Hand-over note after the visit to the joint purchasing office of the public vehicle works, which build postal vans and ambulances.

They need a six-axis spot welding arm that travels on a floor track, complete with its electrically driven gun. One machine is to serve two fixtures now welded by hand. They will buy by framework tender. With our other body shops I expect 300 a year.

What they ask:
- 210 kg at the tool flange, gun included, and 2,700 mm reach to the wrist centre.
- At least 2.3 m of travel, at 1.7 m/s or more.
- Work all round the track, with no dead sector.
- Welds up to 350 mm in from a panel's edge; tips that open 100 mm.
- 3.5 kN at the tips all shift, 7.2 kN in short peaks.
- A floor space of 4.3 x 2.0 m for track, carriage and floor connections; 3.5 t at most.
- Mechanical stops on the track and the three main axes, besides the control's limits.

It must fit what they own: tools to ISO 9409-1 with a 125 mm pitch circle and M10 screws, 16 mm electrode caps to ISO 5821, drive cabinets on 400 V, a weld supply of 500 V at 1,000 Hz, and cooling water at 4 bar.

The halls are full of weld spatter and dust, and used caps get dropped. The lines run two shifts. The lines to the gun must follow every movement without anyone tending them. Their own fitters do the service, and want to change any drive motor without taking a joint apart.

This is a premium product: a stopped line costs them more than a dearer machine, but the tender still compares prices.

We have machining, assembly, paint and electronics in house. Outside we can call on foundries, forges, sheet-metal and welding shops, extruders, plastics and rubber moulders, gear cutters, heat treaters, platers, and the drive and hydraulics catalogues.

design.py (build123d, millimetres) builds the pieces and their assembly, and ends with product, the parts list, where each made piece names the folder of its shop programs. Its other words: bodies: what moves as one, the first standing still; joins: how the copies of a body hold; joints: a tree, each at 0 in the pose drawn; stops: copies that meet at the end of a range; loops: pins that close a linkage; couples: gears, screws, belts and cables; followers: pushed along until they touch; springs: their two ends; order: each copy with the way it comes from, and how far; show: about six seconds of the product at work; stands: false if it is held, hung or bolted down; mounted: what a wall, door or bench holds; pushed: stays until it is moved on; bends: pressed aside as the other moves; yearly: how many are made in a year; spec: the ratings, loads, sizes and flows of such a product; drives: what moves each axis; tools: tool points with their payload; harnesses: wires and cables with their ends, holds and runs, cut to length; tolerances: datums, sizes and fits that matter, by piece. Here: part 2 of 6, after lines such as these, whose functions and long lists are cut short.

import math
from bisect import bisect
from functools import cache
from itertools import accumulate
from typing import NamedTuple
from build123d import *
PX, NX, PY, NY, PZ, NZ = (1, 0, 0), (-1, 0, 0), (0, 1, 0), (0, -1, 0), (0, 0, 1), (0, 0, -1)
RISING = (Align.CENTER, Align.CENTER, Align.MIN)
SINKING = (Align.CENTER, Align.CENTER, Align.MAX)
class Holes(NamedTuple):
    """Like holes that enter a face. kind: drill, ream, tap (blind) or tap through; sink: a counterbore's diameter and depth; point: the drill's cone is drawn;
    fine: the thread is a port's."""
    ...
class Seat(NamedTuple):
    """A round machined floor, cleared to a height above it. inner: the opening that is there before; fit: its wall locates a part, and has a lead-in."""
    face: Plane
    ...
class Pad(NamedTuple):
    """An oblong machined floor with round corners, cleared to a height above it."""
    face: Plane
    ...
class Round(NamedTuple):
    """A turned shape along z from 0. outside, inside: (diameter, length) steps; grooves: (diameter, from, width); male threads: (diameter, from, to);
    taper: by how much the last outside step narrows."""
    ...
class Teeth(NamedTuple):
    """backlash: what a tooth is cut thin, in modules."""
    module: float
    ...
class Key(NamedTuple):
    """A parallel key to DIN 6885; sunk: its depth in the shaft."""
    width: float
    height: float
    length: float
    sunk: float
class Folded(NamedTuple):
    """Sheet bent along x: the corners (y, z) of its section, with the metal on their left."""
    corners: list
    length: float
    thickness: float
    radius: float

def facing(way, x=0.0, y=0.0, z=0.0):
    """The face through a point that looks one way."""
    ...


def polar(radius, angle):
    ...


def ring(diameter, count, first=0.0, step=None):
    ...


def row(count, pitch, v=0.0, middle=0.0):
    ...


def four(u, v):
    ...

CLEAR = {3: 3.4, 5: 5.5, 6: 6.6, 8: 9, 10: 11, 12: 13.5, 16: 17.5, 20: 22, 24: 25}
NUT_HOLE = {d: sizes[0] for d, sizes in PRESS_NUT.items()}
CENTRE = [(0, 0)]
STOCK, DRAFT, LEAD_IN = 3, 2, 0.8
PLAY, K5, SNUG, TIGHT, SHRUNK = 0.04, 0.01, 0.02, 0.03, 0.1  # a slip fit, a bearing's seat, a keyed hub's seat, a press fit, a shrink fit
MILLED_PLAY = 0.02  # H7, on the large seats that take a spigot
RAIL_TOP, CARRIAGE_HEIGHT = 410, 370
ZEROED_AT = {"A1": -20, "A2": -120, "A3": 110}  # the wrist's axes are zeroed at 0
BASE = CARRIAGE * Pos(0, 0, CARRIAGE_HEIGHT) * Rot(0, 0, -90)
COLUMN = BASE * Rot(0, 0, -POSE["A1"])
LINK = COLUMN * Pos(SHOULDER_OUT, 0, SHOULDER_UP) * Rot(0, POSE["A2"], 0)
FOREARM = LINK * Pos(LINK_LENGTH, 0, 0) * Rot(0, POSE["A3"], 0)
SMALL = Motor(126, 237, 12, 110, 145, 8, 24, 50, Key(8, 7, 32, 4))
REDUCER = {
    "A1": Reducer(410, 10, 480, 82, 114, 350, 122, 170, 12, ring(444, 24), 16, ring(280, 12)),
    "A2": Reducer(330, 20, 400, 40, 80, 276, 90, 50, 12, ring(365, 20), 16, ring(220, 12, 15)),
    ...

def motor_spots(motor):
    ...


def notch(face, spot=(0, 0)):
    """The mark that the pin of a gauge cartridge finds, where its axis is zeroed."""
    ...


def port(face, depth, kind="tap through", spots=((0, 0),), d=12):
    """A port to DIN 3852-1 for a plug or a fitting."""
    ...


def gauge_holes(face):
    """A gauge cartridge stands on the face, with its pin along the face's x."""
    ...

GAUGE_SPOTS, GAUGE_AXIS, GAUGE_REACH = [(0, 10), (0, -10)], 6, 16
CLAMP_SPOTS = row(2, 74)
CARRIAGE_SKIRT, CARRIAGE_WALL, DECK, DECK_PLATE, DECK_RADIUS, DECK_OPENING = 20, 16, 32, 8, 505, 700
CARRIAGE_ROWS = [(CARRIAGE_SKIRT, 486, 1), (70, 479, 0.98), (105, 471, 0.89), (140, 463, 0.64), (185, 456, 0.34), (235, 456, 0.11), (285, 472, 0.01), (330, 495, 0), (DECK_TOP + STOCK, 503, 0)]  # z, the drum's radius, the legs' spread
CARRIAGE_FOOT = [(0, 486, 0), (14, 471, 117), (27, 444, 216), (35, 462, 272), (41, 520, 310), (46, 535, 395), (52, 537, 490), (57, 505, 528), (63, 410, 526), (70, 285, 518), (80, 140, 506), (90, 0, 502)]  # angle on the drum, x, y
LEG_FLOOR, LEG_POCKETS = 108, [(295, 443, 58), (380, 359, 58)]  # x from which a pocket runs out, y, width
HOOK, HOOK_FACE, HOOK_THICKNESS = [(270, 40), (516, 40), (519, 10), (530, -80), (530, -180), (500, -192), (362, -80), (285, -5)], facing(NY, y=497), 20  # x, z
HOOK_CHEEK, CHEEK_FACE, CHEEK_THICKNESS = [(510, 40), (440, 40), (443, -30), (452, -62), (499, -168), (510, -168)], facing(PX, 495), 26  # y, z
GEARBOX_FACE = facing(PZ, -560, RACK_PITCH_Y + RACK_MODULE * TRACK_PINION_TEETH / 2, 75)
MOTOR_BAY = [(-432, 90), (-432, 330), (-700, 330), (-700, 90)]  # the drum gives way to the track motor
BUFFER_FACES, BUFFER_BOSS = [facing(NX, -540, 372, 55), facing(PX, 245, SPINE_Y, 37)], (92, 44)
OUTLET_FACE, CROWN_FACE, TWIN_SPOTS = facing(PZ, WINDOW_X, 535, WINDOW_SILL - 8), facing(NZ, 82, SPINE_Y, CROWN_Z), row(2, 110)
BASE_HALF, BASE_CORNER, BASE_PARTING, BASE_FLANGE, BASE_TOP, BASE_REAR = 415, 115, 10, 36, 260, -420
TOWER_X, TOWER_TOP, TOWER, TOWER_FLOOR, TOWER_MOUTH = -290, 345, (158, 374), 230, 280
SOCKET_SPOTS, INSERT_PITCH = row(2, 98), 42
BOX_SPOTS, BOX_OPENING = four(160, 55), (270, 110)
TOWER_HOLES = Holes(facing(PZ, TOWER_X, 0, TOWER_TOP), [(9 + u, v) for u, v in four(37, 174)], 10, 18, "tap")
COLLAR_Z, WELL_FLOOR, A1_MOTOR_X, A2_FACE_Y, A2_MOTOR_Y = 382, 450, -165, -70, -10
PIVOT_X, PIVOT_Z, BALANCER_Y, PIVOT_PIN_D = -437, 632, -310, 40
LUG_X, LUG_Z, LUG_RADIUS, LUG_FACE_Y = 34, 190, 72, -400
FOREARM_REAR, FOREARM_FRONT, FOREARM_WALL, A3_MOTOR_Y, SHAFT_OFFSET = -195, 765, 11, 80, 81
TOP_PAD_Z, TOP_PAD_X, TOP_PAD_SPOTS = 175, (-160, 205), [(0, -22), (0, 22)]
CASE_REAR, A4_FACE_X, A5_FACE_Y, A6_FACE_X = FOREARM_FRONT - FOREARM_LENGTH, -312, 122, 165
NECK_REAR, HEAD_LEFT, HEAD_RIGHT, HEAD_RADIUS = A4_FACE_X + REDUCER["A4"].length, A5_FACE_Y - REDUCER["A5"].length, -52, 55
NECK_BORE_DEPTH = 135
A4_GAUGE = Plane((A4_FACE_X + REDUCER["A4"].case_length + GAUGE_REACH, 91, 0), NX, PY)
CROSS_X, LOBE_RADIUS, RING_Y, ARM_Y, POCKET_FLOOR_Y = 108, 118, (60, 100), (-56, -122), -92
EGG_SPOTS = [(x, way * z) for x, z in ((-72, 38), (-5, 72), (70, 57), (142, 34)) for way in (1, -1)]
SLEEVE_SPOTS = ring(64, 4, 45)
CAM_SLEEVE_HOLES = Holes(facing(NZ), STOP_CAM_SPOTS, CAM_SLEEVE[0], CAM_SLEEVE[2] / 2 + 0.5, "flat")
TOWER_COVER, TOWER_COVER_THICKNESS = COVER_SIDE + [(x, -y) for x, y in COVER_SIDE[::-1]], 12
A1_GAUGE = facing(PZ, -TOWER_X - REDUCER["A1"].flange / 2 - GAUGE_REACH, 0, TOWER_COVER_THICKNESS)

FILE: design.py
TOWER_COVER_CUTS = [Holes(facing(PZ, z=TOWER_COVER_THICKNESS), TOWER_HOLES.spots, CLEAR[10], TOWER_COVER_THICKNESS + 1), gauge_holes(A1_GAUGE)._replace(depth=TOWER_COVER_THICKNESS + 1, kind="tap through")]

# Connector box at the rear of the base: x across, y rearward. It is welded tight; its lid lands on the walls and squeezes a gasket on the sunk rim by a third,
BOX = BASE * Pos(BASE_REAR, 0, 45) * Rot(0, 0, 90)
BOX_WIDTH, BOX_DEPTH, BOX_HEIGHT, BOX_WALL = 380, 170, 176, 3
BOX_TRAY = Folded([(0, BOX_HEIGHT), (0, 0), (BOX_DEPTH, 0), (BOX_DEPTH, BOX_HEIGHT)], BOX_WIDTH - 2 * BOX_WALL, BOX_WALL, 3)
BOX_RIM, RIM_WIDTH, RIM_THICKNESS, GASKET_THICKNESS = (BOX_TRAY.length, BOX_DEPTH - 2 * BOX_WALL), 16, 6, 3
RIM_FACE, LID_FACE = (facing(PZ, 0, BOX_DEPTH / 2, BOX_HEIGHT - sunk) for sunk in (2, 0))
ENTRY_FACE, ENTRY_FRAME, ENTRY_CUTOUT, ENTRY_SPOTS = facing(PY, 0, BOX_WALL, 102), (262, 66, 17), (212, 46), four(121, 18)
GROMMETS = {"weld": (-88, 22), "elbow": (0, 31), "shoulder": (88, 28)}  # x, bore
ENTRY_HOLES = Holes(facing(PZ, z=ENTRY_FRAME[2]), ENTRY_SPOTS, CLEAR[5], ENTRY_FRAME[2], sink=(10, 9))
SOCKET_AT = {**{name: x for name, (x, _) in GROMMETS.items()}, "signals": 152}  # they stand upright, each power socket in line with its grommet
SOCKET_FACES = {name: facing(PY, x, BOX_DEPTH, ENTRY_FACE.origin.Z).rotated((0, 90, 0)) for name, x in SOCKET_AT.items()}
POWER_SOCKETS, SOCKET_CUTOUT, SOCKET_DEPTH = ("shoulder", "elbow", "weld"), (78, 40), 18
BOARD_SIZE, BOARD_AT, STANDOFF = (220, 90, 1.6), (0, 95), 10
RESOLVER_PLUGS = dict(zip(("gun", "A6", "A5", "A4", "A3", "A2", "A1", "track"), row(8, 22, -26)))
BOARD_SPOTS = [(x, y) for x in (-104, 0, 104) for y in (-39, 39)]
RIM_X, RIM_Y = ((size - RIM_WIDTH) / 2 for size in BOX_RIM)
BOX_LID_SPOTS = [*four(RIM_X, RIM_Y), *four(RIM_X / 3, RIM_Y), *row(2, 2 * RIM_X)]
RIM_CUTS = [Holes(facing(PZ, z=RIM_THICKNESS), BOX_LID_SPOTS, 5, RIM_THICKNESS + 1, "tap through")]
BOX_HOLES = Holes(facing(PY, 0, BOX_TRAY.thickness, 95), BOX_SPOTS, CLEAR[8], 4)
BOX_NUT_HOLES = [Holes(ENTRY_FACE, ENTRY_SPOTS, NUT_HOLE[5], 4), *[Holes(face, SOCKET_SPOTS, NUT_HOLE[5], 4) for face in SOCKET_FACES.values()]]
BOX_EARTH_HOLE = Holes(facing(PY, -152, BOX_DEPTH, 95), CENTRE, NUT_HOLE[8], 4)
BOX_TRAY_CUTS = [*BOX_NUT_HOLES, BOX_EARTH_HOLE, Holes(facing(NZ, *BOARD_AT), BOARD_SPOTS, 3, 4, "tap through")]
# The shut-off valves of the cooling water, each with its strainer, stand on a tab at the box's side
VALVE_TAB, VALVE_THREAD, VALVE_ENDS, VALVE_STEM = (76, 150, 8), 18, (-28, 124), (38, 34)  # stem: along the valve, and its height
VALVE_TAB_FACE = facing(PY, (BOX_WIDTH + VALVE_TAB[0]) / 2, 132, 98)
VALVE_PORTS = port(facing(PZ, z=VALVE_TAB[2]), VALVE_TAB[2] + 1, spots=[(4, v) for v, _ in row(2, 84)], d=VALVE_THREAD)

# Counterbalance: x from the column's pin toward the link arm's. Oil on the rod's side stands at 160 bar with the link arm upright,
# and at 211 bar at full reach, where it pulls with 33 kN and takes 5,960 N m off A2
ROD_EYE_AT = (COLUMN.inverse() * LINK * Pos(LUG_X, BALANCER_Y, LUG_Z)).position - Vector(PIVOT_X, BALANCER_Y, PIVOT_Z)
BALANCER = COLUMN * Pos(PIVOT_X, BALANCER_Y, PIVOT_Z) * Rot(0, -math.degrees(math.atan2(ROD_EYE_AT.Z, ROD_EYE_AT.X)), 0)
# The eyes lie 595 to 867 apart, the last with A2's buffer squeezed flat; the piston then still clears the bottom by 3 and the gland by 7
EYE_FLAT, BARREL_END, MANIFOLD_END, PORT_X, ACCUMULATOR_Z, PISTON_TO_EYE, MANIFOLD, GLAND_BORE = 52, 356, 386, 362, 100, 527, (100, 260, 45), 58
REAR_EYE = Round([(132, 36)], [(62 - PLAY, 36)], edge=1)
REAR_EYE_CUTS = [Pad(facing(PX, EYE_FLAT, 0, REAR_EYE.length / 2), 106, 60, 15)]
ROD_END_CUTS = [Holes(facing(NX, -70), CENTRE, 24, 35, "tap")]
CYLINDER_BOTTOM = Round([(70, 10), (55 - 0.1, 3)])
# The room behind the piston breathes through a filter in the bottom, off the seal's track
VENT_HOLE = Holes(facing(NY, 0, -35, 4.5), CENTRE, 5, 14, "tap")
BOTTOM_CUTS = [Holes(facing(PZ, z=CYLINDER_BOTTOM.length), [(0, -23)], 3, 8), VENT_HOLE]
BARREL_LENGTH = BARREL_END - EYE_FLAT - CYLINDER_BOTTOM.outside[0][1]
BARREL = Round([(70, BARREL_LENGTH)], [(55, BARREL_LENGTH)], edge=1)
PISTON = Round([(55 - 0.4, 24)], [(21, 19), (24.2, 5)], [(44, 3.5, 4.2), (52, 10.5, 9.7)])  # a groove to ISO 7425-1 for the seal, and one for the guide band
PISTON_THREAD = Holes(facing(NZ), CENTRE, 24, PISTON.length, "tap through")
ROD_SHOULDER = PISTON_TO_EYE + ROD_END_CUTS[0].face.origin.X
PISTON_ROD = Round([(24, PISTON.length), (32, ROD_SHOULDER - PISTON.length), (24, 30)], (), [(19.6, 19, 5), (19.6, ROD_SHOULDER, 5)], [(24, 0, 19), (24, ROD_SHOULDER + 5, ROD_SHOULDER + 30)], 1)
GLAND = Round([(GLAND_BORE - PLAY, 15), (104, 16), (56, 24)], [(42, 8), (32.1, 47)], [(52.2, 5, 5)])
GLAND_HOLES = Holes(facing(PZ, z=31), ring(86, 4, 45), CLEAR[10], 17)
# The barrel ends in a socket of the manifold, under one fillet weld; ports and gland lie in the manifold's own bore. The coupling at its side fills it, the one on top bleeds it
OIL_WAY_Z = PORT_X - MANIFOLD_END + MANIFOLD[2]
SIDE_PORTS, ACCUMULATOR_STUD = port(facing(NX, -MANIFOLD[0] / 2, 0, OIL_WAY_Z), 14, "tap", row(2, 132)), (18, 14)
MANIFOLD_CUTS = [Seat(facing(PZ, z=-1), GLAND_BORE, MANIFOLD[2] + 1, 0, True), Holes(facing(PZ, z=MANIFOLD[2]), GLAND_HOLES.spots, 10, 22, "tap"),
                 Seat(facing(NZ, z=BARREL_END - MANIFOLD_END + MANIFOLD[2]), 70.1, BARREL_END - MANIFOLD_END + MANIFOLD[2], GLAND_BORE, True),
                 *[hole for face in (facing(way, 0, way[1] * MANIFOLD[1] / 2, OIL_WAY_Z) for way in (PY, NY)) for hole in (port(face, 15, "tap"), Holes(face.offset(-17), CENTRE, 9, 85))],
                 Holes(SIDE_PORTS.face, SIDE_PORTS.spots, 5, MANIFOLD[0] / 2 - 3), SIDE_PORTS, port(facing(NZ), 17, "tap", [(0, ACCUMULATOR_Z), (0, -ACCUMULATOR_Z)], ACCUMULATOR_STUD[0])]
PIVOT_PIN = Round([(PIVOT_PIN_D + TIGHT, 116), (54, 6)], (), [(37.5, 4.15, 1.85)], edge=1)

# Wrist gearing: oil in the gear case, which turns over and so has an air cushion in place of a vent; fluid grease in the neck, the swing housing and under the side cover
CASE_BACK, CASE_FLOOR, A5_GEAR_X, A4_GEAR_X, TUBE_END_X, COUPLING_X = CASE_REAR - 5, -366, -362, -338, -36, -420
SPUR_TEETH, PINION_COUNT, TRAIN_TEETH, IDLER_TEETH = Teeth(2, 64, 0, 16), 17, Teeth(2, 27, 7, 14), Teeth(2, 27, 0, 14)
KEY5 = Key(5, 5, 20, 3)
HUB_SCREW_HOLE = Holes(facing(NX, -20, 0, 16), CENTRE, 8, 9, "tap through")  # the set screw of a connecting shaft
# The oil is shut in behind by a seal on the outside of A6's coupling, which the motor's key never passes, and in front by one round the A5 tube, in the bore of A4's carrier
COUPLING_SEAL, COUPLING_SEAL_X, FRONT_SEAL = (52, 40, 7), COUPLING_X + 3, (REDUCER["A4"].bore, 30, 7)
SEAL_SHOULDER = COUPLING_SEAL_X + COUPLING_SEAL[2]
GEAR_CASE = Round([(200 - PLAY, 5), (236, A4_FACE_X - CASE_REAR)], [(SMALL.spigot + MILLED_PLAY, 5), (COUPLING_SEAL[0], SEAL_SHOULDER - CASE_REAR), (46, CASE_FLOOR - SEAL_SHOULDER),
                                                                    (REDUCER["A4"].body + MILLED_PLAY, A4_FACE_X - CASE_FLOOR)], [(234, 90, 2)])
PINION_SPOTS = [(0, SHAFT_OFFSET), (0, -SHAFT_OFFSET)]
OIL_PLUGS = [facing(PX, 116, 0, 108), facing(NY, 0, -116, 108)]  # level and drain
ROLLER_BEARING, REAR_SEAT = (35, 11), 21  # the front one of A4 carries 830 N at the motor's rated torque, and lasts 28,000 hours at full speed
GEAR_CASE_CUTS = [Seat(facing(NZ, z=REAR_SEAT), ROLLER_BEARING[0] - K5, REAR_SEAT, 0, True, PINION_SPOTS), Holes(facing(NZ, z=REAR_SEAT), PINION_SPOTS, 30, 44, "flat"),
                  Holes(facing(PZ, z=CASE_FLOOR - CASE_BACK), PINION_SPOTS, ROLLER_BEARING[0] - K5, ROLLER_BEARING[1], "bore"), Holes(facing(NZ), motor_spots(SMALL), 8, 16, "tap"),
                  *[cut for face in OIL_PLUGS for cut in (Seat(face, 24, 3), port(face, 16))],
                  Holes(facing(NZ, z=5), REDUCER["A4"].case_spots, CLEAR[8], 62), Holes(facing(PZ, z=GEAR_CASE.length), REDUCER["A4"].case_spots, CLEAR[8], 62)]
PINION_REAR, CIRCLIP_X = CASE_BACK - 28, CASE_BACK + REAR_SEAT - ROLLER_BEARING[1]
PINION_SHAFT = {axis: Round([(15 + K5, CASE_FLOOR - PINION_REAR), (22, x - 1 - CASE_FLOOR), (38, 18)], (), [(14.3, CIRCLIP_X - PINION_REAR - 1.1, 1.1)]) for axis, x in (("A4", A4_GEAR_X), ("A5", A5_GEAR_X))}
PINION_TEETH = {axis: Teeth(2, PINION_COUNT, shaft.length - 18, 18) for axis, shaft in PINION_SHAFT.items()}
NEEDLE_D, NEEDLE_WIDTH, NEEDLE_SEAT, THRUST_BEARING = 21, 12, 13, (28, 15.2, 4)
# Involute splines of module 1, pressed home flush, carry the 83 N m of A4 and A5 with 15 MPa on their flanks
TUBE_LENGTH, RUN_OUT = TUBE_END_X - A5_GEAR_X, 12
A4_SPLINE, A5_SPLINE, REAR_SPLINE, FRONT_SPLINE = Teeth(1, 40, -32, 22, 0), Teeth(1, 28, 62, 26, 0), Teeth(1, 27, 0, 16, 0), Teeth(1, 28, TUBE_LENGTH - 14, 14, 0)
A4_GEAR, A5_GEAR = (Round([(132, 16)], [(spline.count - 2, 16)]) for spline in (A4_SPLINE, REAR_SPLINE))
A4_CIRCLIP, TRAIN_CIRCLIP = (39.5, 49, 1.75), (13.4, 18, 1)  # groove, outside and thickness, to DIN 471; each keeps a gear on its spline
A4_GROOVE = (A4_CIRCLIP[0], A4_GEAR_X - A4_FACE_X - A4_CIRCLIP[2] - 0.1, A4_CIRCLIP[2] + 0.1)
A5_TUBE = Round([(REAR_SPLINE.count + 2 + TIGHT, 16 + RUN_OUT), (30 + K5, NECK_REAR + 9 - A5_GEAR_X - 16 - RUN_OUT), (34, NECK_BORE_DEPTH - 18), (30 + K5, TUBE_END_X - NECK_REAR - NECK_BORE_DEPTH + 9)],
                [(NEEDLE_D - TIGHT, 4), (19, TUBE_LENGTH - NEEDLE_SEAT - 4), (NEEDLE_D - TIGHT, NEEDLE_SEAT)], [(24.4, REAR_SPLINE.width, RUN_OUT), (25.4, FRONT_SPLINE.start - RUN_OUT, RUN_OUT)], edge=0.6)
# Every hub of A6's train sits on an involute spline of module 0.5, which carries the motor's peak of 22 N m with 25 MPa on its flanks
FINE_SPLINE, FINE_RUN_OUT, FINE_GROOVE, MITRE_SEAT = Teeth(0.5, 26, 0, 8, 0), 7, 11.3, 15
FINE_SEAT, FINE_BORE = FINE_SPLINE.module * (FINE_SPLINE.count + 2) + TIGHT, FINE_SPLINE.module * (FINE_SPLINE.count - 2)
# A6's shaft lies captive in the tube: its mitre gear and its coupling are pressed against its shoulders, and a wave washer, which takes up 0.5 each way, loads both thrust bearings with 35 N
WAVE_WASHER, WAVE_HEIGHT, COUPLING_SEAT = (22, 15.2, 0.25), 0.9, 19
COUPLING_FACE_X = A5_GEAR_X - THRUST_BEARING[2] - WAVE_HEIGHT
A6_SHAFT_X, A6_SHANK = COUPLING_FACE_X - COUPLING_SEAT, TUBE_END_X + THRUST_BEARING[2] - COUPLING_FACE_X
A6_SHAFT = Round([(FINE_SEAT, COUPLING_SEAT), (15, A6_SHANK), (FINE_SEAT, MITRE_SEAT)], (), [(FINE_GROOVE, z, FINE_RUN_OUT) for z in (COUPLING_SEAT - FINE_RUN_OUT, COUPLING_SEAT + A6_SHANK)], edge=0.3)
A6_SPLINES = [FINE_SPLINE._replace(width=COUPLING_SEAT - FINE_RUN_OUT), FINE_SPLINE._replace(start=A6_SHAFT.length - FINE_SPLINE.width)]
TRAIN_SEAT, TRAIN_GEAR = 81, Round([(19.5, 7), (58, 14)], [(FINE_BORE, 21)], edge=0.3)
CROSS_SHAFT = Round([(FINE_SEAT, MITRE_SEAT), (19, 4), (15 + K5, TRAIN_SEAT - MITRE_SEAT - 4), (FINE_SEAT, TRAIN_GEAR.length + 2.5)], (),
                    [(FINE_GROOVE, FINE_SPLINE.width, FINE_RUN_OUT), (FINE_GROOVE, TRAIN_SEAT, FINE_RUN_OUT), (TRAIN_CIRCLIP[0], TRAIN_SEAT + TRAIN_GEAR.length, TRAIN_CIRCLIP[2] + 0.1)])
CROSS_SPLINES = [FINE_SPLINE, FINE_SPLINE._replace(start=TRAIN_SEAT + FINE_RUN_OUT, width=CROSS_SHAFT.length - TRAIN_SEAT - FINE_RUN_OUT)]
A6_INPUT_SPLINE = FINE_SPLINE._replace(start=-40, width=MITRE_SEAT)
PINION_KEYSEAT = (15, 13, KEY5)  # shaft diameter, middle, key
SLEEVE = Round([(50 - 0.01, 56), (76, 6)], [(32 - K5, 9), (27, 44), (32 - K5, 9)])
SLEEVE_HOLES = Holes(facing(PZ, z=SLEEVE.length), SLEEVE_SPOTS, CLEAR[5], 7)
IDLER = Round([(58, 14)], [(28, 5), (32 - K5, 9)])
IDLER_PIN = Round([(12 + TIGHT, 20), (19, 18), (15 + K5, 9)])
# The mitre gears are splined; their mesh pushes each against its shoulder
LARGE_MITRE, SMALL_MITRE = (2.5, 28, 11, 60, 40, FRONT_SPLINE.count - 2), (2, 20, 8, 32, 25, FINE_BORE)  # module, teeth, face, mounting distance, hub, bore
# The domed lobe cover is held by the screws of A5's case, which lie in scallops round its rim; its plug sits in a dished middle
LOBE_DOME, LOBE_DISH, LOBE_ROOM = [(LOBE_RADIUS - 0.5, 10), (104, 30), (74, 42)], [(58, 42), (46, 34)], [(0, -STOCK - 1), (92, -STOCK - 1), (91, 8), (78, 20), (0, 20)]
LOBE_SCREW_SEAT, LOBE_PLUG = facing(PZ, z=12), facing(PZ, z=LOBE_DISH[1][1] - 2)
LOBE_HOLES = Holes(LOBE_SCREW_SEAT, REDUCER["A5"].case_spots, CLEAR[8], 13)
LOBE_CUTS = [Seat(facing(NZ), 2 * LOBE_RADIUS + 10, STOCK + 1, 170), Seat(facing(NZ, z=10), REDUCER["A5"].body + MILLED_PLAY, 10, 160, True),
             Seat(LOBE_SCREW_SEAT, 28, 28, spots=ring(2 * LOBE_RADIUS - 12, len(LOBE_HOLES.spots), 15)), Seat(LOBE_PLUG, 26, 16), LOBE_HOLES, port(LOBE_PLUG, 13)]
EGG_COVER_HEIGHT, EGG_RECESS, EGG_SCREW_SEAT = 18, facing(PZ, 45, 0, 13), facing(PZ, z=10)
EGG_HOLES, EGG_PLUGS = Holes(EGG_SCREW_SEAT, EGG_SPOTS, CLEAR[6], 11), port(EGG_RECESS, 14, spots=row(2, 64))
EGG_COVER_CUTS = [Pad(facing(NZ, 35), 290, 200, STOCK + 4), Pad(EGG_RECESS, 120, 48, 6, 22), Seat(facing(NZ, z=2), 20, 2, spots=row(2, CROSS_X, middle=CROSS_X / 2)),
                  Seat(EGG_SCREW_SEAT, 26, 9, spots=[tuple(Vector(x, z) + Vector(x - min(max(x, 0), CROSS_X), z).normalized() * 6)[:2] for x, z in EGG_SPOTS]), EGG_HOLES, EGG_PLUGS]
# Tool flange to ISO 9409-1-125-6-M10: register 160 h8, pilot 80 H7, the pin midway between two threads
TOOL_FLANGE = Round([(194, 13), (160 - PLAY, 8)], [(REDUCER["A6"].carrier + MILLED_PLAY, 3), (40, 10), (80, 8)], edge=1)
FLANGE_SPOTS, FLANGE_PIN = ring(125, 6), [polar(62.5, 30)]
A6_GAUGE, GAUGE_PIN_HOLE = Plane((0, 101, 15), PZ, PY), Holes(facing(PY, 0, 97, 6), CENTRE, 8, 11, "ream", point=True)
TOOL_FLANGE_CUTS = [Holes(facing(PZ, z=21), REDUCER["A6"].carrier_spots, CLEAR[8], 19, sink=(14, 9)), Holes(facing(PZ, z=21), FLANGE_SPOTS, 10, 19, "tap through"),
                    Holes(facing(PZ, z=21), FLANGE_PIN, 10, 19, "ream"), GAUGE_PIN_HOLE]
CASE_CUTS = {**{axis: [notch(facing(PX, z=z).rotated((0, 0, angle)).offset(d / 2))] for axis, angle, d, z in (
    ("A1", 180 - ZEROED_AT["A1"], REDUCER["A1"].flange, COLLAR_Z - A1_GAUGE.origin.Z - TOWER_TOP - GAUGE_AXIS),
    ("A2", -ZEROED_AT["A2"], REDUCER["A2"].body, REDUCER["A2"].length - 5 - GAUGE_AXIS), ("A3", ZEROED_AT["A3"], REDUCER["A3"].body, REDUCER["A3"].length - 5 - GAUGE_AXIS))},
    "A4": [notch(facing(PZ, A4_GAUGE.origin.Y + GAUGE_AXIS, 0, REDUCER["A4"].case_length))], "A6": [Pad(A6_GAUGE, 60, 60, 2), gauge_holes(A6_GAUGE)]}
CASE_CUTS["A1"].append(CAM_SLEEVE_HOLES._replace(face=facing(PZ, z=REDUCER["A1"].flange_width)))

# Hose retractor on the forearm
RETRACTOR_X, RETRACTOR_Y, RETRACTOR_TOP = (-552, 232), (-85, 275), 280
RETRACTOR = FOREARM * Pos(sum(RETRACTOR_X) / 2, 0, 0)
RETRACTOR_TRAY = Folded([(RETRACTOR_Y[0] + 32, RETRACTOR_TOP), (RETRACTOR_Y[0], RETRACTOR_TOP), (RETRACTOR_Y[0], TOP_PAD_Z), (RETRACTOR_Y[1], TOP_PAD_Z), (RETRACTOR_Y[1], RETRACTOR_TOP), (RETRACTOR_Y[1] - 32, RETRACTOR_TOP)],
                        RETRACTOR_X[1] - RETRACTOR_X[0], 4, 6)
RETRACTOR_LID = Folded([(RETRACTOR_X[0] - 4, TOP_PAD_Z), (RETRACTOR_X[0] - 4, RETRACTOR_TOP), (190, RETRACTOR_TOP)], RETRACTOR_Y[1] - RETRACTOR_Y[0], 3, 4)
TRAY_FLOOR = facing(PZ, -sum(RETRACTOR_X) / 2, 0, TOP_PAD_Z + RETRACTOR_TRAY.thickness)
TRAY_CLAMPS, TRAY_POSTS = [(150, -8), (205, 192)], [(105, 125), (-130, 125)]
TRAY_SCREW_SPOTS = [(x + u, v) for x in TOP_PAD_X for u, v in TOP_PAD_SPOTS]
TRAY_LID_SPOTS = [(x, y) for x in (-500, -200, 90) for y in (RETRACTOR_Y[0] + 23, RETRACTOR_Y[1] - 23)]
TRAY_UNDERSIDE = facing(NZ, *TRAY_FLOOR.offset(-RETRACTOR_TRAY.thickness).origin)
TRAY_CLAMP_HOLES = Holes(TRAY_UNDERSIDE, [(x, -y - u) for x, y in TRAY_CLAMPS for u, _ in CLAMP_SPOTS], CLEAR[8], 5)
# The dress pack lies in a U round a slider's bow of rollers. A spring round the hose, between its guide and the slider, draws it back with 35 to 240 N,
# and the slider's stroke pays out twice its length
SPRING_WIRE, SPRING_D, SPRING_COILS, SPRING_FREE, SPRING_FITTED, RETRACTOR_STROKE = 5, 82, 16, 660, 582, 480
SLIDER_LENGTH, SLIDER_SEAT, SLIDE_RAIL, SLIDE_STOP = 100, 18, (24, 6), 14
SPRING_X, SPRING_Y, SLIDE_Y = TRAY_CLAMPS[1][0] - 20, TRAY_CLAMPS[1][1], (TRAY_CLAMPS[0][1] + TRAY_CLAMPS[1][1]) / 2
SLIDER_X, BOW_RADIUS = SPRING_X - SPRING_FITTED - SLIDER_SEAT, SPRING_Y - SLIDE_Y
SLIDE_SPOTS = row(3, 220, middle=50)
SLIDE_HOLES = Holes(TRAY_FLOOR, [(SLIDER_X + RETRACTOR_STROKE / 2 + u, SLIDE_Y) for u, _ in SLIDE_SPOTS], NUT_HOLE[5], 5)
TRAY_CUTS = [Holes(TRAY_UNDERSIDE, [(x, -y) for x, y in TRAY_POSTS], NUT_HOLE[8], 5),
             Holes(TRAY_FLOOR.offset(RETRACTOR_TOP - TRAY_FLOOR.origin.Z), TRAY_LID_SPOTS, NUT_HOLE[5], 5), SLIDE_HOLES]
TOP_RAIL, TOP_RAIL_AT, TOP_RAIL_SPOTS, TOP_RAIL_GAP = (560, 25, 25), (-62, 60), row(2, 440), 22
COUPLER_SPOTS, COUPLER_MOUTHS = [(0, 17), (0, -17)], (5, 10)
TOP_RAIL_CUTS = [Holes(facing(NZ), TOP_RAIL_SPOTS, 8, 18, "tap")]

# Welding gun: x away from the flange; outlines are (x, z)
GUN_GAP, GUN_PLATE, ARM_THICKNESS, TIP_X, TIP_Z, GUN_OPENING = 126, 15, 40, 1295, -45, 15
GUN_PIVOT, LEVER_EYE, TRUNNION = (853, -208), (447, -208), (447, -345)
ADAPTER = Round([(80 - PLAY, 6), (250, 150)], [(50, 31), (196, 125)], edge=1)
# The mount is dowelled into the gun's frame; the gun comes off the adapter, whose screws are reached from the wrist's side
MOUNT_SPOTS, MOUNT_PINS, GUN_DOWEL = [polar(112, angle + side) for side in (90, 270) for angle in (-27, -9, 9, 27)], ring(224, 2, 108), (10, 30)
# The hose's last clamp sits low on the adapter, where the forearm passes over it when A5 folds
ADAPTER_PAD, ARM_PAD = facing(PY, 0, 122.5, 110).rotated((0, 90, 0)), facing(PX, 122.5, 0, 62).rotated((90, 0, 0))
# An arm on the adapter holds the dress pack beside the wrist; it stands lower, so that it passes under the forearm when A6 turns
HOLDER_ARM, HOLDER_ARM_THICKNESS = [(112, 24), (4, 24), (4, -60), (-92, -143), (-168, -143), (-160, -190), (-110, -222), (-50, -206), (112, -30)], 12
BALL_HOLDER_D, BALL_HOLDER_FACE = 104, facing(NZ, -118, -174).rotated((0, 0, -25))
HOLDER_ARM_CUTS = [Holes(facing(NZ, ARM_PAD.origin.Z - ADAPTER.outside[0][1]), CLAMP_SPOTS, CLEAR[10], HOLDER_ARM_THICKNESS + 1), Holes(BALL_HOLDER_FACE, CLAMP_SPOTS, 8, HOLDER_ARM_THICKNESS + 1, "tap through")]
ADAPTER_WELLS = Holes(facing(NZ, z=6), MOUNT_SPOTS, 18, 124, "flat")
ADAPTER_PADS = [Pad(ADAPTER_PAD, 104, 84, 3), Holes(ADAPTER_PAD, CLAMP_SPOTS, 8, 14.5, "tap"), Pad(ARM_PAD, 124, 84, 3), Holes(ARM_PAD, CLAMP_SPOTS, 10, 16, "tap")]
ADAPTER_CUTS = [ADAPTER_WELLS,
                Holes(facing(NZ, z=6), FLANGE_SPOTS, CLEAR[10], 26), Holes(facing(NZ, z=6), [(-u, v) for u, v in FLANGE_PIN], 10.03, 26, "ream"),
                Holes(facing(PZ, z=ADAPTER.length), MOUNT_SPOTS, CLEAR[10], 27), Holes(facing(PZ, z=ADAPTER.length), MOUNT_PINS, GUN_DOWEL[0] + 0.03, 17, "ream", point=True)]
MOUNT_X, MOUNT_THICKNESS, MOUNT_Z, MOUNT_SCREW_Z, MOUNT_PIN_Z = 150, 30, (-170, 128), (-145, -65, 5, 70), (-123, 40)
MOUNT_EDGES = [facing(way, way[0] * GUN_GAP / 2, 0, MOUNT_THICKNESS / 2) for way in (PX, NX)]
MOUNT_CUTS = [Holes(facing(NZ), MOUNT_SPOTS, 10, MOUNT_THICKNESS + 1, "tap through"), Holes(facing(NZ), [(u, -v) for u, v in MOUNT_PINS], GUN_DOWEL[0], MOUNT_THICKNESS + 1, "ream"),
              *[Holes(face, [(z, 0) for z in MOUNT_SCREW_Z], 10, 23, "tap") for face in MOUNT_EDGES], *[Holes(face, [(z, 0) for z in MOUNT_PIN_Z], GUN_DOWEL[0], 16, "ream", point=True) for face in MOUNT_EDGES]]
PLATE_PINS = [(MOUNT_X + MOUNT_THICKNESS / 2, z) for z in MOUNT_PIN_Z]
SIDE_PLATE = [(MOUNT_X, 95), (232, 95), (360, 195), (410, 195), (510, 95), (745, 35), (895, 35), (895, -330), (655, -380), (243, -392), (240, -200), (MOUNT_X, -170)]
PLATE_WINDOWS = [[(305, -110), (378, -110), (378, -16), (305, -16)], [(290, -305), (370, -305), (370, -220), (290, -220)], [(310, 85), (385, 155), (465, 72)],
                 [(485, -300), (612, -300), (612, -205), (485, -205)], [(650, -240), (737, -240), (737, -62), (650, -62)], [(775, -160), (820, -160), (820, -70), (775, -70)]]
PLATE_EYES = [((500, -120), 62), ((587, -32), 38)]
TRANSFORMER_X, TRANSFORMER_Z, TERMINALS = (235, 385), (-270, 30), ((15, 30), (-35, -20))
TRANSFORMER_SPOTS, POST_SPOTS, ARM_BOLT_SPOTS = [(258, 8), (258, -180), (362, 8), (362, -180)], [(770, -325), (272, -362)], [(x, -14) for x in (652, 707, 817, 872)]
# The water comes to a distributor between the plates, and goes from there to the transformer and to each electrode
DISTRIBUTOR, DISTRIBUTOR_FACE, WATER_TAPS = (110, 46), facing(NZ, 590, 0, -378), {"transformer": 551, "supply": 577, "fixed": 603, "moving": 629}
DISTRIBUTOR_SPOTS, TAP_Y, TAP_LENGTH = row(2, 70, DISTRIBUTOR_FACE.origin.Z + 26, DISTRIBUTOR_FACE.origin.X), 36, 44
DISTRIBUTOR_CUTS = [Holes(facing(way, y=way[1] * GUN_GAP / 2), [(x, -way[1] * z) for x, z in DISTRIBUTOR_SPOTS], 10, 23, "tap") for way in (PY, NY)]
SIDE_PLATE_CUTS = [Holes(facing(PZ, z=GUN_PLATE), [(MOUNT_X + MOUNT_THICKNESS / 2, z) for z in MOUNT_SCREW_Z] + TRANSFORMER_SPOTS + POST_SPOTS + DISTRIBUTOR_SPOTS, CLEAR[10], GUN_PLATE + 1),
                   Holes(facing(PZ, z=GUN_PLATE), ARM_BOLT_SPOTS, 12.5, GUN_PLATE + 1), Holes(facing(PZ, z=GUN_PLATE), [GUN_PIVOT, TRUNNION], 25, GUN_PLATE + 1, "ream"),
                   Holes(facing(PZ, z=GUN_PLATE), PLATE_PINS, GUN_DOWEL[0] + 0.03, GUN_PLATE + 1, "ream")]
BUS_BAR, BUS_BAR_X = (40, 12), (388, 790)
BUS_BAR_HOLES = Holes(facing(PZ, z=BUS_BAR[1]), [(x, 0) for x in (400, 424, 746, 776)], CLEAR[8], 13)
SHUNT_X, SHUNT_FOOT, SHUNT_THICKNESS, SHUNT_LEAVES, LEVER_EDGE = (680, 704), (668, 718), 12, 20, -170
TRANSFORMER_CUTS = [*[Holes(facing(way, y=way[1] * GUN_GAP / 2), [(x, -way[1] * z) for x, z in TRANSFORMER_SPOTS], 10, 23, "tap") for way in (PY, NY)],
                    Holes(facing(PZ, z=TERMINALS[0][1]), BUS_BAR_HOLES.spots[:2], 8, 15, "tap through"), Holes(facing(NZ, z=TERMINALS[1][0]), BUS_BAR_HOLES.spots[:2], 8, 15, "tap through")]
WELD_SOCKET_Z, INLET_Z, INLET_SPOTS, ACTUATOR_SOCKETS = -203, -252, row(2, 60), [(-68, 22, -150), (-68, -22, -150)]
WATER_Y = 44
SHANK_STUD, WATER_TUBE, FIXED_FACE_Z, MOVING_FACE_Z = 14, (5, 4), -14, -88
PORT_DEPTHS = {"fixed": (35, 25), "moving": (138, 124)}  # under a shank's shoulder: flow, return


def tip_cuts(name, way, z):
    """A shank's thread and its water ways: from the flow port through a tube up into the cap, and back round the tube."""
    face, (flow, back) = facing(way, TIP_X, z, ARM_THICKNESS / 2), PORT_DEPTHS[name]
    ports = [facing(NZ, TIP_X, z - way[1] * flow), facing(PZ, TIP_X, z - way[1] * back, ARM_THICKNESS)]
    return [Holes(face, CENTRE, 16, SHANK_STUD + 3, "tap"), Holes(face, CENTRE, 8 if name == "fixed" else 13, back + 3, point=True), Holes(face.offset(-back), CENTRE, WATER_TUBE[0], flow - back + 3, "ream", point=True),
            *[hole for side in ports for hole in (port(side, 11, "tap", d=10), Holes(side, CENTRE, 5, ARM_THICKNESS / 2 - 0.5))]]


# Each copper holder lies on its arm in a half lap, with three bolts and two dowels. The arms are nickel-plated; the water stays in the copper
LAP_LENGTH, LAP_DOWEL, LAP_WASHER, HOLDER_Z = 150, (12, 40), (24, 13, 2.5), (-295, -205)
LAP_AT = {"fixed": (1145, 6), "moving": (1035, sum(HOLDER_Z) / 2)}
LAP_BOLTS, LAP_PINS = ({name: row(count, pitch, z, x) for name, (x, z) in LAP_AT.items()} for count, pitch in ((3, 34), (2, 116)))
LAP_ENDS = {name: (x - LAP_LENGTH / 2, x + LAP_LENGTH / 2) for name, (x, _) in LAP_AT.items()}


def lap_cuts(name, way, end):
    """way: the side from which half of the thickness is milled off; end: the way along x in which the piece ends."""
    x, z = LAP_AT[name]
    return [Pad(facing(way, x + 9 * end, z, ARM_THICKNESS / 2), LAP_LENGTH + 20, 120, ARM_THICKNESS / 2),
            Holes(facing(NZ), [(u, -v) for u, v in LAP_BOLTS[name]], CLEAR[12], ARM_THICKNESS + 1), Holes(facing(NZ), [(u, -v) for u, v in LAP_PINS[name]], LAP_DOWEL[0], ARM_THICKNESS + 1, "ream")]


ARM_TOP = facing(PY, 0, 30, ARM_THICKNESS / 2)
FIXED_ARM = [(626, 30), (LAP_ENDS["fixed"][1], 30), (LAP_ENDS["fixed"][1], FIXED_FACE_Z - 2), (960, -24), (890, -50), (626, -50)]
FIXED_ARM_CUTS = [*lap_cuts("fixed", PZ, 1), Holes(facing(PZ, z=ARM_THICKNESS), ARM_BOLT_SPOTS, 20, ARM_THICKNESS + 1), Holes(ARM_TOP, BUS_BAR_HOLES.spots[2:4], 8, 16, "tap")]
FIXED_HOLDER = [(LAP_ENDS["fixed"][0], 30), (1314, 30), (1314, FIXED_FACE_Z), (LAP_ENDS["fixed"][0], FIXED_FACE_Z)]
FIXED_HOLDER_CUTS = [*tip_cuts("fixed", NY, FIXED_FACE_Z), *lap_cuts("fixed", NZ, -1)]
LEVER = [(421, -186), (421, -230), (790, -266), (880, HOLDER_Z[0]), *[(LAP_ENDS["moving"][1], z) for z in HOLDER_Z], (950, HOLDER_Z[1]), (885, LEVER_EDGE), (650, LEVER_EDGE)]
# The lever is live: its pivot bush, its spacers and the two flanged bushes in its eye insulate it from frame and actuator
EYE_BORE, EYE_FLANGE = 23, 1.5
LEVER_CUTS = [*lap_cuts("moving", NZ, 1), Holes(facing(PZ, z=ARM_THICKNESS), [GUN_PIVOT], 32, ARM_THICKNESS + 0.5, "bore"), Holes(facing(PZ, z=ARM_THICKNESS), [LEVER_EYE], EYE_BORE, ARM_THICKNESS + 0.5, "bore"),
              Holes(facing(PY, 0, LEVER_EDGE, ARM_THICKNESS / 2), [(x, 0) for x in SHUNT_X], 8, 16, "tap")]
HOLDER = [(LAP_ENDS["moving"][0], HOLDER_Z[0]), (1280, HOLDER_Z[0]), (1312, -276), (1323, -235), (1311, MOVING_FACE_Z), (1279, MOVING_FACE_Z), (1262, -165), (1243, -195), (1210, HOLDER_Z[1]), (LAP_ENDS["moving"][0], HOLDER_Z[1])]
HOLDER_CUTS = [*tip_cuts("moving", PY, MOVING_FACE_Z), *lap_cuts("moving", PZ, -1)]
# Electrode caps to ISO 5821, 16 x 20, on its 1:10 taper of 12; they seat 3 short of the shoulder, where a fork lifts them off
CAP_LENGTH, CAP_SEAT, CAP_GAP, CAP_CONE, CAP_TAPER = 20, 9, 3, 12, 0.1
SHANK_FACES = {"fixed": facing(NZ, TIP_X, 0, FIXED_FACE_Z), "moving": facing(PZ, TIP_X, 0, MOVING_FACE_Z)}
SHANK = {name: Round([(16, SHANK_STUD), (24, collar), (CAP_CONE + CAP_GAP * CAP_TAPER + TIGHT, CAP_GAP + CAP_SEAT)], [(8, SHANK_STUD + collar + CAP_GAP + CAP_SEAT)],
                     [(13, SHANK_STUD - 4, 4)], [(16, 0, SHANK_STUD - 4)], taper=(CAP_GAP + CAP_SEAT) * CAP_TAPER)
         for name, collar in ((name, abs(face.origin.Z - TIP_Z) - CAP_LENGTH - CAP_GAP) for name, face in SHANK_FACES.items())}
SPANNER_HOLE = Holes(facing(PX, 12, 0, SHANK_STUD + 4), CENTRE, 4, 4, point=True)
GUN_WIDTH = GUN_GAP + 2 * GUN_PLATE

INSULATOR = Round([(44, (GUN_GAP - ARM_THICKNESS) / 2), (20 - 0.1, 19)], [(12.5, (GUN_GAP - ARM_THICKNESS) / 2 + 19)])
PIVOT_SPACER = Round([(44, (GUN_GAP - ARM_THICKNESS) / 2 - 0.25)], [(25.2, (GUN_GAP - ARM_THICKNESS) / 2 - 0.25)])
GUN_PIN = Round([(32, 5), (25 - PLAY, GUN_WIDTH + 5)], (), [(23.9, 5 + GUN_WIDTH, 1.3)])
FRAME_POST = Round([(30, GUN_GAP)])
FRAME_POST_CUTS = [Holes(facing(NZ), CENTRE, 10, 23, "tap"), Holes(facing(PZ, z=GUN_GAP), CENTRE, 10, 23, "tap")]


# Features that many pieces share

def section(x, y0, y1, z0, z1, n, mid, slope):
    """The outline across X at x: y0 to y1 wide at height mid, z0 to z1 high. n: 2 an ellipse, 6 nearly square. Both halves lean in from mid by slope, the draft."""
    y, half, edges = (y0 + y1) / 2, (y1 - y0) / 2, []
    for high in (z1 - mid, z0 - mid):
        lean = min(slope * abs(high), 0.6 * half)
        turns = [k * math.pi / 400 for k in range(401)]
        rise = [abs(math.sin(t)) ** (2 / n) if 0 < k < 400 else 0 for k, t in enumerate(turns)]
        fine = [Vector(x, y + (half - lean * r) * math.copysign(abs(math.cos(t)) ** (2 / n), math.cos(t)), mid + high * r) for t, r in zip(turns, rise)]
        run = [0, *accumulate((b - a).length for a, b in zip(fine, fine[1:]))]
        spots = [(bisect(run, s := run[-1] * k / 12) - 1, s) for k in range(1, 12)]
        points = [fine[0], *(fine[i] + (fine[i + 1] - fine[i]) * ((s - run[i]) / (run[i + 1] - run[i])) for i, s in spots), fine[-1]]
        ways = [Vector(0, -lean, way * high).normalized() * (run[-1] / 12) for way in (1, -1)]
        edges.append(Edge.make_spline(points, ways, parameters=list(range(13)), scale=False))
    return Wire(edges)


def even(rows, count):
    """Rows at even steps, on curves that pass through the given ones and never overshoot them."""
    steps = [math.hypot(b[0] - a[0], max(abs(v - u) for u, v in zip(a[1:5], b[1:5]))) for a, b in zip(rows, rows[1:])]
    rates = [[(v - u) / h for u, v in zip(a, b)] for a, b, h in zip(rows, rows[1:], steps)]
    slopes = [rates[0], *([2 * p * q / (p + q) if p * q > 0 else 0 for p, q in zip(a, b)] for a, b in zip(rates, rates[1:])), rates[-1]]
    out = []
    for i in range(count):
        s, k = i * sum(steps) / (count - 1), 0
        while k < len(steps) - 1 and s > steps[k]:
            s, k = s - steps[k], k + 1
        t, h = s / steps[k], steps[k]
        out.append([(1 + 2 * t) * (1 - t) ** 2 * a + t * (1 - t) ** 2 * h * p + t * t * (3 - 2 * t) * b + t * t * (t - 1) * h * q
                    for a, b, p, q in zip(rows[k], rows[k + 1], slopes[k], slopes[k + 1])])
    return out


def flowing(rows, at=Plane.XY, draft=DRAFT):
    """A smooth solid along X through rows (x, y0, y1, z0, z1, fullness, height of the widest line)."""
    return Solid.make_loft([at * section(*r, math.tan(math.radians(draft))) for r in even(rows, min(3 * len(rows), 40))])


def rounded_outline(corners, radius, face=Plane.XY):
    with BuildSketch(face, mode=Mode.PRIVATE) as outline:
        turn = sum(a[0] * b[1] - a[1] * b[0] for a, b in zip(corners, corners[1:] + corners[:1]))
        Polygon(*(corners if turn > 0 else corners[::-1]), align=None)
        if radius:
            fillet(outline.vertices(), radius)
    return outline.sketch


def oblong(face, length, width, radius):
    return rounded_outline(four(length / 2, width / 2), radius, face)


def octagon(z, half_length, half_width, corner, radius):
    quarter = [(half_length, half_width - corner), (half_length - corner, half_width)]
    return rounded_outline([(sx * u, sy * v) for sx, sy in four(1, 1) for u, v in quarter[::sx * sy]], radius, facing(PZ, z=z))


def egg(face, circles, grow=0.0):
    """Two circles on the face's x axis and the tangents between them."""
    ((xa, _), ra), ((xb, _), rb) = sorted(circles)
    angle = math.degrees(math.acos((ra - rb) / (xb - xa)))
    (ua, va), (ub, vb) = polar(ra + grow, angle), polar(rb + grow, angle)
    with BuildSketch(face, mode=Mode.PRIVATE) as outline:
        with BuildLine():
            ThreePointArc((xa + ua, va), (xa - ra - grow, 0), (xa + ua, -va))
            Line((xa + ua, -va), (xb + ub, -vb))
            ThreePointArc((xb + ub, -vb), (xb + rb + grow, 0), (xb + ub, vb))
            Line((xb + ub, vb), (xa + ua, va))
        make_face()
    return outline.sketch


def spin(profile, face=Plane.XY, radius=0, mode=Mode.ADD):
    """Revolves (radius, height) corners about a face's normal; corners off the axis may be rounded."""
    with BuildSketch(Plane(face.origin, face.x_dir, -face.y_dir), mode=Mode.PRIVATE) as half:
        Polygon(*profile, align=None)
        if radius:
            fillet([v for v in half.vertices() if v.X > 0.01], radius)
    revolve(half.sketch.faces(), Axis(face.origin, face.z_dir), mode=mode)


def lean(height):
    return abs(height) * math.tan(math.radians(DRAFT))


def boss(face, length, width, depth, radius=10):
    """A drafted pad whose top lies on the face."""
    loft([oblong(face.offset(-depth), length + 2 * lean(depth), width + 2 * lean(depth), radius + lean(depth)), oblong(face, length, width, radius)])


def ridge(face, length, width, span):
    """A pad that lies across the parting face, drafted both ways."""
    loft([oblong(face.offset(z), length + grow, width + grow, 6) for z, grow in ((-span / 2, 0), (0, lean(span)), (span / 2, 0))], ruled=True)


def block(x0, x1, y0, y1, z0, z1, mode=Mode.ADD):
    with Locations(((x0 + x1) / 2, (y0 + y1) / 2, (z0 + z1) / 2)):
        Box(abs(x1 - x0), abs(y1 - y0), abs(z1 - z0), mode=mode)


def rod(face, diameter, length, spots=CENTRE, mode=Mode.ADD):
    """Cylinders that stand on a face, or hang under it if the length is negative."""
    with Locations(face), Locations(*spots):
        Cylinder(diameter / 2, abs(length), align=RISING if length > 0 else SINKING, mode=mode)


@cache
def turned_form(*profile):
    with BuildPart(mode=Mode.PRIVATE) as form:
        spin(profile)
    return form.part


def machine(cuts):
    """Takes seats, pads and holes off the piece that is being built."""
    for cut in cuts:
        if isinstance(cut, Pad):
            floors = [oblong(cut.face.shift_origin(cut.face.from_local_coords(spot)), cut.length, cut.width, cut.corner).face() for spot in cut.spots]
            extrude(floors, cut.height, mode=Mode.SUBTRACT)
            continue
        r = cut.d / 2
        if isinstance(cut, Seat):
            mouth = [(r, cut.height - LEAD_IN), (r + LEAD_IN, cut.height)] if cut.fit else [(r, cut.height)]
            profile = [(0, 0), (r, 0), *mouth, (0, cut.height)]
        else:
            mouth = [(r, -cut.sink[1]), (cut.sink[0] / 2, -cut.sink[1]), (cut.sink[0] / 2, 0)] if cut.sink else [(r, 0)]
            floor = [(0, -cut.depth - 0.6 * r * cut.point)]
            if cut.kind == "tap":
                core, deep = r - cut.pitch / 2, cut.depth + 2 * cut.pitch
                floor = [(0, -deep), (core, -deep), (core, -cut.depth)]
            profile = [*floor, (r, -cut.depth), *mouth, (0, 0)]
        form = turned_form(*profile)
        with Locations(cut.face), Locations(*cut.spots):
            add(form, mode=Mode.SUBTRACT)


def flank(steps, edge, outward):
    """The (radius, z) corners along a turned shape's outside (1) or bore (-1), with its edges broken."""
    corners, z = [], 0
    radii = [-outward * math.inf, *(d / 2 for d, _ in steps), -outward * math.inf]
    for before, r, after, (_, length) in zip(radii, radii[1:], radii[2:], steps):
        first, last = (rise if rise <= edge else min(edge, rise / 2) for rise in (outward * (r - before), outward * (r - after)))
        corners += [(r - outward * first, z), (r, z + first)] if first > 0 else [(r, z)]
        z += length
        corners += [(r, z - last), (r - outward * last, z)] if last > 0 else [(r, z)]
    return [corner for corner, other in zip(corners, [(-1, -1), *corners]) if math.dist(corner, other) > 1e-6]


def outer_flank(shape):
    last = shape.outside[-1][1]
    return [(r - shape.taper / 2 * max(z + last - shape.length, 0) / last, z) for r, z in flank(shape.outside, shape.edge, 1)]


def bore_flank(shape):
    depth = sum(length for _, length in shape.inside)
    if depth < shape.length - 0.01:
        return [corner for corner in flank([*shape.inside, (0, 1)], shape.edge, -1) if corner[0] > shape.edge] + [(0, depth), (0, shape.length)]
    return flank(shape.inside, shape.edge, -1)


def half_tooth(teeth, radius, count=None):
    """Half the angle, in radians, that an involute tooth of 20 degrees fills at a radius."""
    count, pressure = count or teeth.count, math.radians(20)
    at = math.acos(min(teeth.module * count / 2 * math.cos(pressure) / radius, 1))
    return (math.pi / 2 - teeth.backlash) / count + math.tan(pressure) - pressure - math.tan(at) + at


def cut_teeth(teeth):
    pitch = teeth.module * teeth.count / 2
    root, tip, base = pitch - 1.205 * teeth.module, pitch + 1.25 * teeth.module, pitch * math.cos(math.radians(20))
    side = [polar(r, 180 / teeth.count - math.degrees(half_tooth(teeth, r))) for r in (root, max(base, root + 0.2), pitch, tip)]
    other = [(u, -v) for u, v in side]
    with BuildSketch(facing(PZ, z=teeth.start), mode=Mode.PRIVATE) as gaps:
        with BuildSketch(mode=Mode.PRIVATE) as gap:
            with BuildLine():
                Polyline(other[1], other[0], side[0], side[1])
                ThreePointArc(*side[1:])
                Line(side[3], other[3])
                ThreePointArc(*other[:0:-1])
            make_face()
        with PolarLocations(0, teeth.count, 180 / teeth.count):
            add(gap.sketch)
    extrude(gaps.sketch, teeth.width, dir=PZ, mode=Mode.SUBTRACT)


def spline_outline(teeth):
    """The broached hole that takes an involute spline."""
    pitch = teeth.module * teeth.count / 2
    side = [(r, math.degrees(half_tooth(teeth, r))) for r in (pitch - 1.1 * teeth.module, pitch, pitch + teeth.module)]
    return [polar(r, 360 * k / teeth.count + way * half) for k in range(teeth.count) for way in (-1, 1) for r, half in side[::-way]]


def splined_bore(teeth, length):
    extrude(rounded_outline(spline_outline(teeth), 0), length, mode=Mode.SUBTRACT)


def key_face(diameter, z, key):
    """The floor of a keyseat on a shaft's +x side."""
    return Plane((diameter / 2 - key.sunk, 0, z), PZ, PX)


def key_shape(face, key, mode=Mode.ADD):
    with BuildSketch(face, mode=Mode.PRIVATE) as outline:
        SlotOverall(key.length, key.width)
    extrude(outline.sketch, key.height, mode=mode)


def keyway_top(bore, key):
    return round(bore / 2 + key.height - key.sunk + 0.3, 1)


def keyway(bore, key, z0, z1):
    block(0, keyway_top(bore, key), -key.width / 2, key.width / 2, z0, z1, Mode.SUBTRACT)


def turned(shape, cuts=(), teeth=(), bore_key=None, keyseats=(), bore_spline=None):
    with BuildPart() as piece:
        spin(outer_flank(shape) + bore_flank(shape)[::-1])
        over = max(shape.outside)[0] / 2 + 1
        for d, z, width in shape.grooves:
            spin([(d / 2, z), (over, z), (over, z + width), (d / 2, z + width)], mode=Mode.SUBTRACT)
        for rim in teeth:
            cut_teeth(rim)
        if bore_key:
            keyway(shape.inside[0][0], bore_key, 0, shape.length)
        if bore_spline:
            splined_bore(bore_spline, shape.length)
        for diameter, z, key in keyseats:
            key_shape(key_face(diameter, z, key), key, Mode.SUBTRACT)
        machine(cuts)
    return piece.part


def plate(corners, radius, thickness, cuts=()):
    with BuildPart() as piece:
        extrude(rounded_outline(corners, radius), thickness)
        machine(cuts)
    return piece.part


def fold(sheet):
    """Adds a bent sheet: its section with the bends' radii, drawn along x."""
    corners = [Vector(*corner) for corner in sheet.corners]
    lefts = [Vector(a.Y - b.Y, b.X - a.X).normalized() * sheet.thickness for a, b in zip(corners, corners[1:])]
    others = [corner + before + after for corner, before, after in zip(corners, [Vector(), *lefts], [*lefts, Vector()])]
    with BuildSketch(Plane.YZ, mode=Mode.PRIVATE) as profile:
        Polygon(*corners, *others[::-1], align=None)
        for corner, other, before, after in zip(corners[1:], others[1:], lefts, lefts[1:]):
            for at, radius in zip((other, corner) if before.cross(after).Z > 0 else (corner, other), (sheet.radius, sheet.radius + sheet.thickness)):
                fillet(profile.vertices().sort_by_distance(at)[0], radius)
    extrude(profile.sketch, sheet.length / 2, both=True)


def tube(outer, inner, length, start=0.0):
    with BuildPart() as piece:
        spin([(inner / 2, start), (outer / 2, start), (outer / 2, start + length), (inner / 2, start + length)])
    return piece.part


def hexagon(face, across_flats, height, mode=Mode.ADD):
    with BuildSketch(face, mode=Mode.PRIVATE) as outline:
        RegularPolygon(across_flats / 2, 6, major_radius=False)
    extrude(outline.sketch, height, mode=mode)


# Castings: the outside as moulded, the room that the cores leave, then the machining

def casting(outside, rooms, cuts):
    with BuildPart() as piece:
        add(outside)
        for room in rooms.solids():
            add(room, mode=Mode.SUBTRACT)
        machine(cuts)
    return piece.part


def blade(outline, corner, face, thickness, edge):
    with BuildPart(mode=Mode.PRIVATE) as piece:
        extrude(rounded_outline(outline, corner, face), thickness)
        fillet(piece.faces().filter_by(Axis(face.origin, face.z_dir)).edges(), edge)
    return piece.part


def at_four_corners(shape):
    return [shape, shape.mirror(Plane.XZ), shape.mirror(Plane.YZ), shape.rotate(Axis.Z, 180)]


def spreading(rows, outline, radius, core=False):
    """A smooth solid along Z through rows (z, radius, spread). With a spread of 1 the points of a circle of the given radius are drawn out to the outline (angle, x, y).
    A core runs straight from point to point"""
    shifts = [(angle, Vector(x, y) - Vector(*polar(radius, angle))) for angle, x, y in outline]
    levels = [[Vector(*polar(r, angle), z) + shift * spread for angle, shift in shifts] for z, r, spread in (rows if core else even(rows, 30))]
    if core:
        return Solid.make_loft([Wire.make_polygon(points) for points in levels], ruled=True)
    return Solid.make_loft([Wire([Edge.make_spline(points, periodic=True, parameters=[*(angle for angle, _ in shifts), 360])]) for points in levels])


def drum(rows, core=False):
    half = CARRIAGE_FOOT + [(180 - angle, -x, y) for angle, x, y in CARRIAGE_FOOT[-2::-1]]
    return spreading(rows, half + [(360 - angle, x, -y) for angle, x, y in half[-2:0:-1]], CARRIAGE_ROWS[0][1], core)


def motor_bay(z, height, grow=0):
    (x, near), (_, far), *_ = MOTOR_BAY
    extrude(rounded_outline([(x + grow, near - grow), (x + grow, far + grow), *[(u, v + way * grow) for (u, v), way in zip(MOTOR_BAY[2:], (1, -1))]], 30 + grow, facing(PZ, z=z)), height, mode=Mode.SUBTRACT)


@cache
def carriage_outside():
    shelf, (diameter, depth) = GEARBOX_FACE.origin, BUFFER_BOSS
    with BuildPart() as hook:
        add(blade(HOOK, 14, HOOK_FACE, -HOOK_THICKNESS, 7))
        add(blade(HOOK_CHEEK, 5, CHEEK_FACE, CHEEK_THICKNESS, 4))
    with BuildPart() as pockets:
        for x, y, width in LEG_POCKETS:
            extrude(oblong(facing(PZ, x + 150, y, LEG_FLOOR + STOCK), 300, width, 24), 140)
    with BuildPart() as outside:
        add(drum(CARRIAGE_ROWS))
        add(at_four_corners(pockets.part), mode=Mode.SUBTRACT)
        add(at_four_corners(hook.part))
        motor_bay(LEG_FLOOR + 40, CARRIAGE_HEIGHT)
        boss(facing(PZ, shelf.X + 22, shelf.Y, shelf.Z - 1), 256, 180, shelf.Z - 1 - CARRIAGE_SKIRT, 24)
        boss(GEARBOX_FACE.offset(STOCK), 146, 146, STOCK + 2, 12)
        boss(OUTLET_FACE.shift_origin(OUTLET_FACE.from_local_coords((0, -30))), 150, 120, 26, 14)
        for face in BUFFER_FACES:
            rod(face, diameter, -depth)
    return outside.part
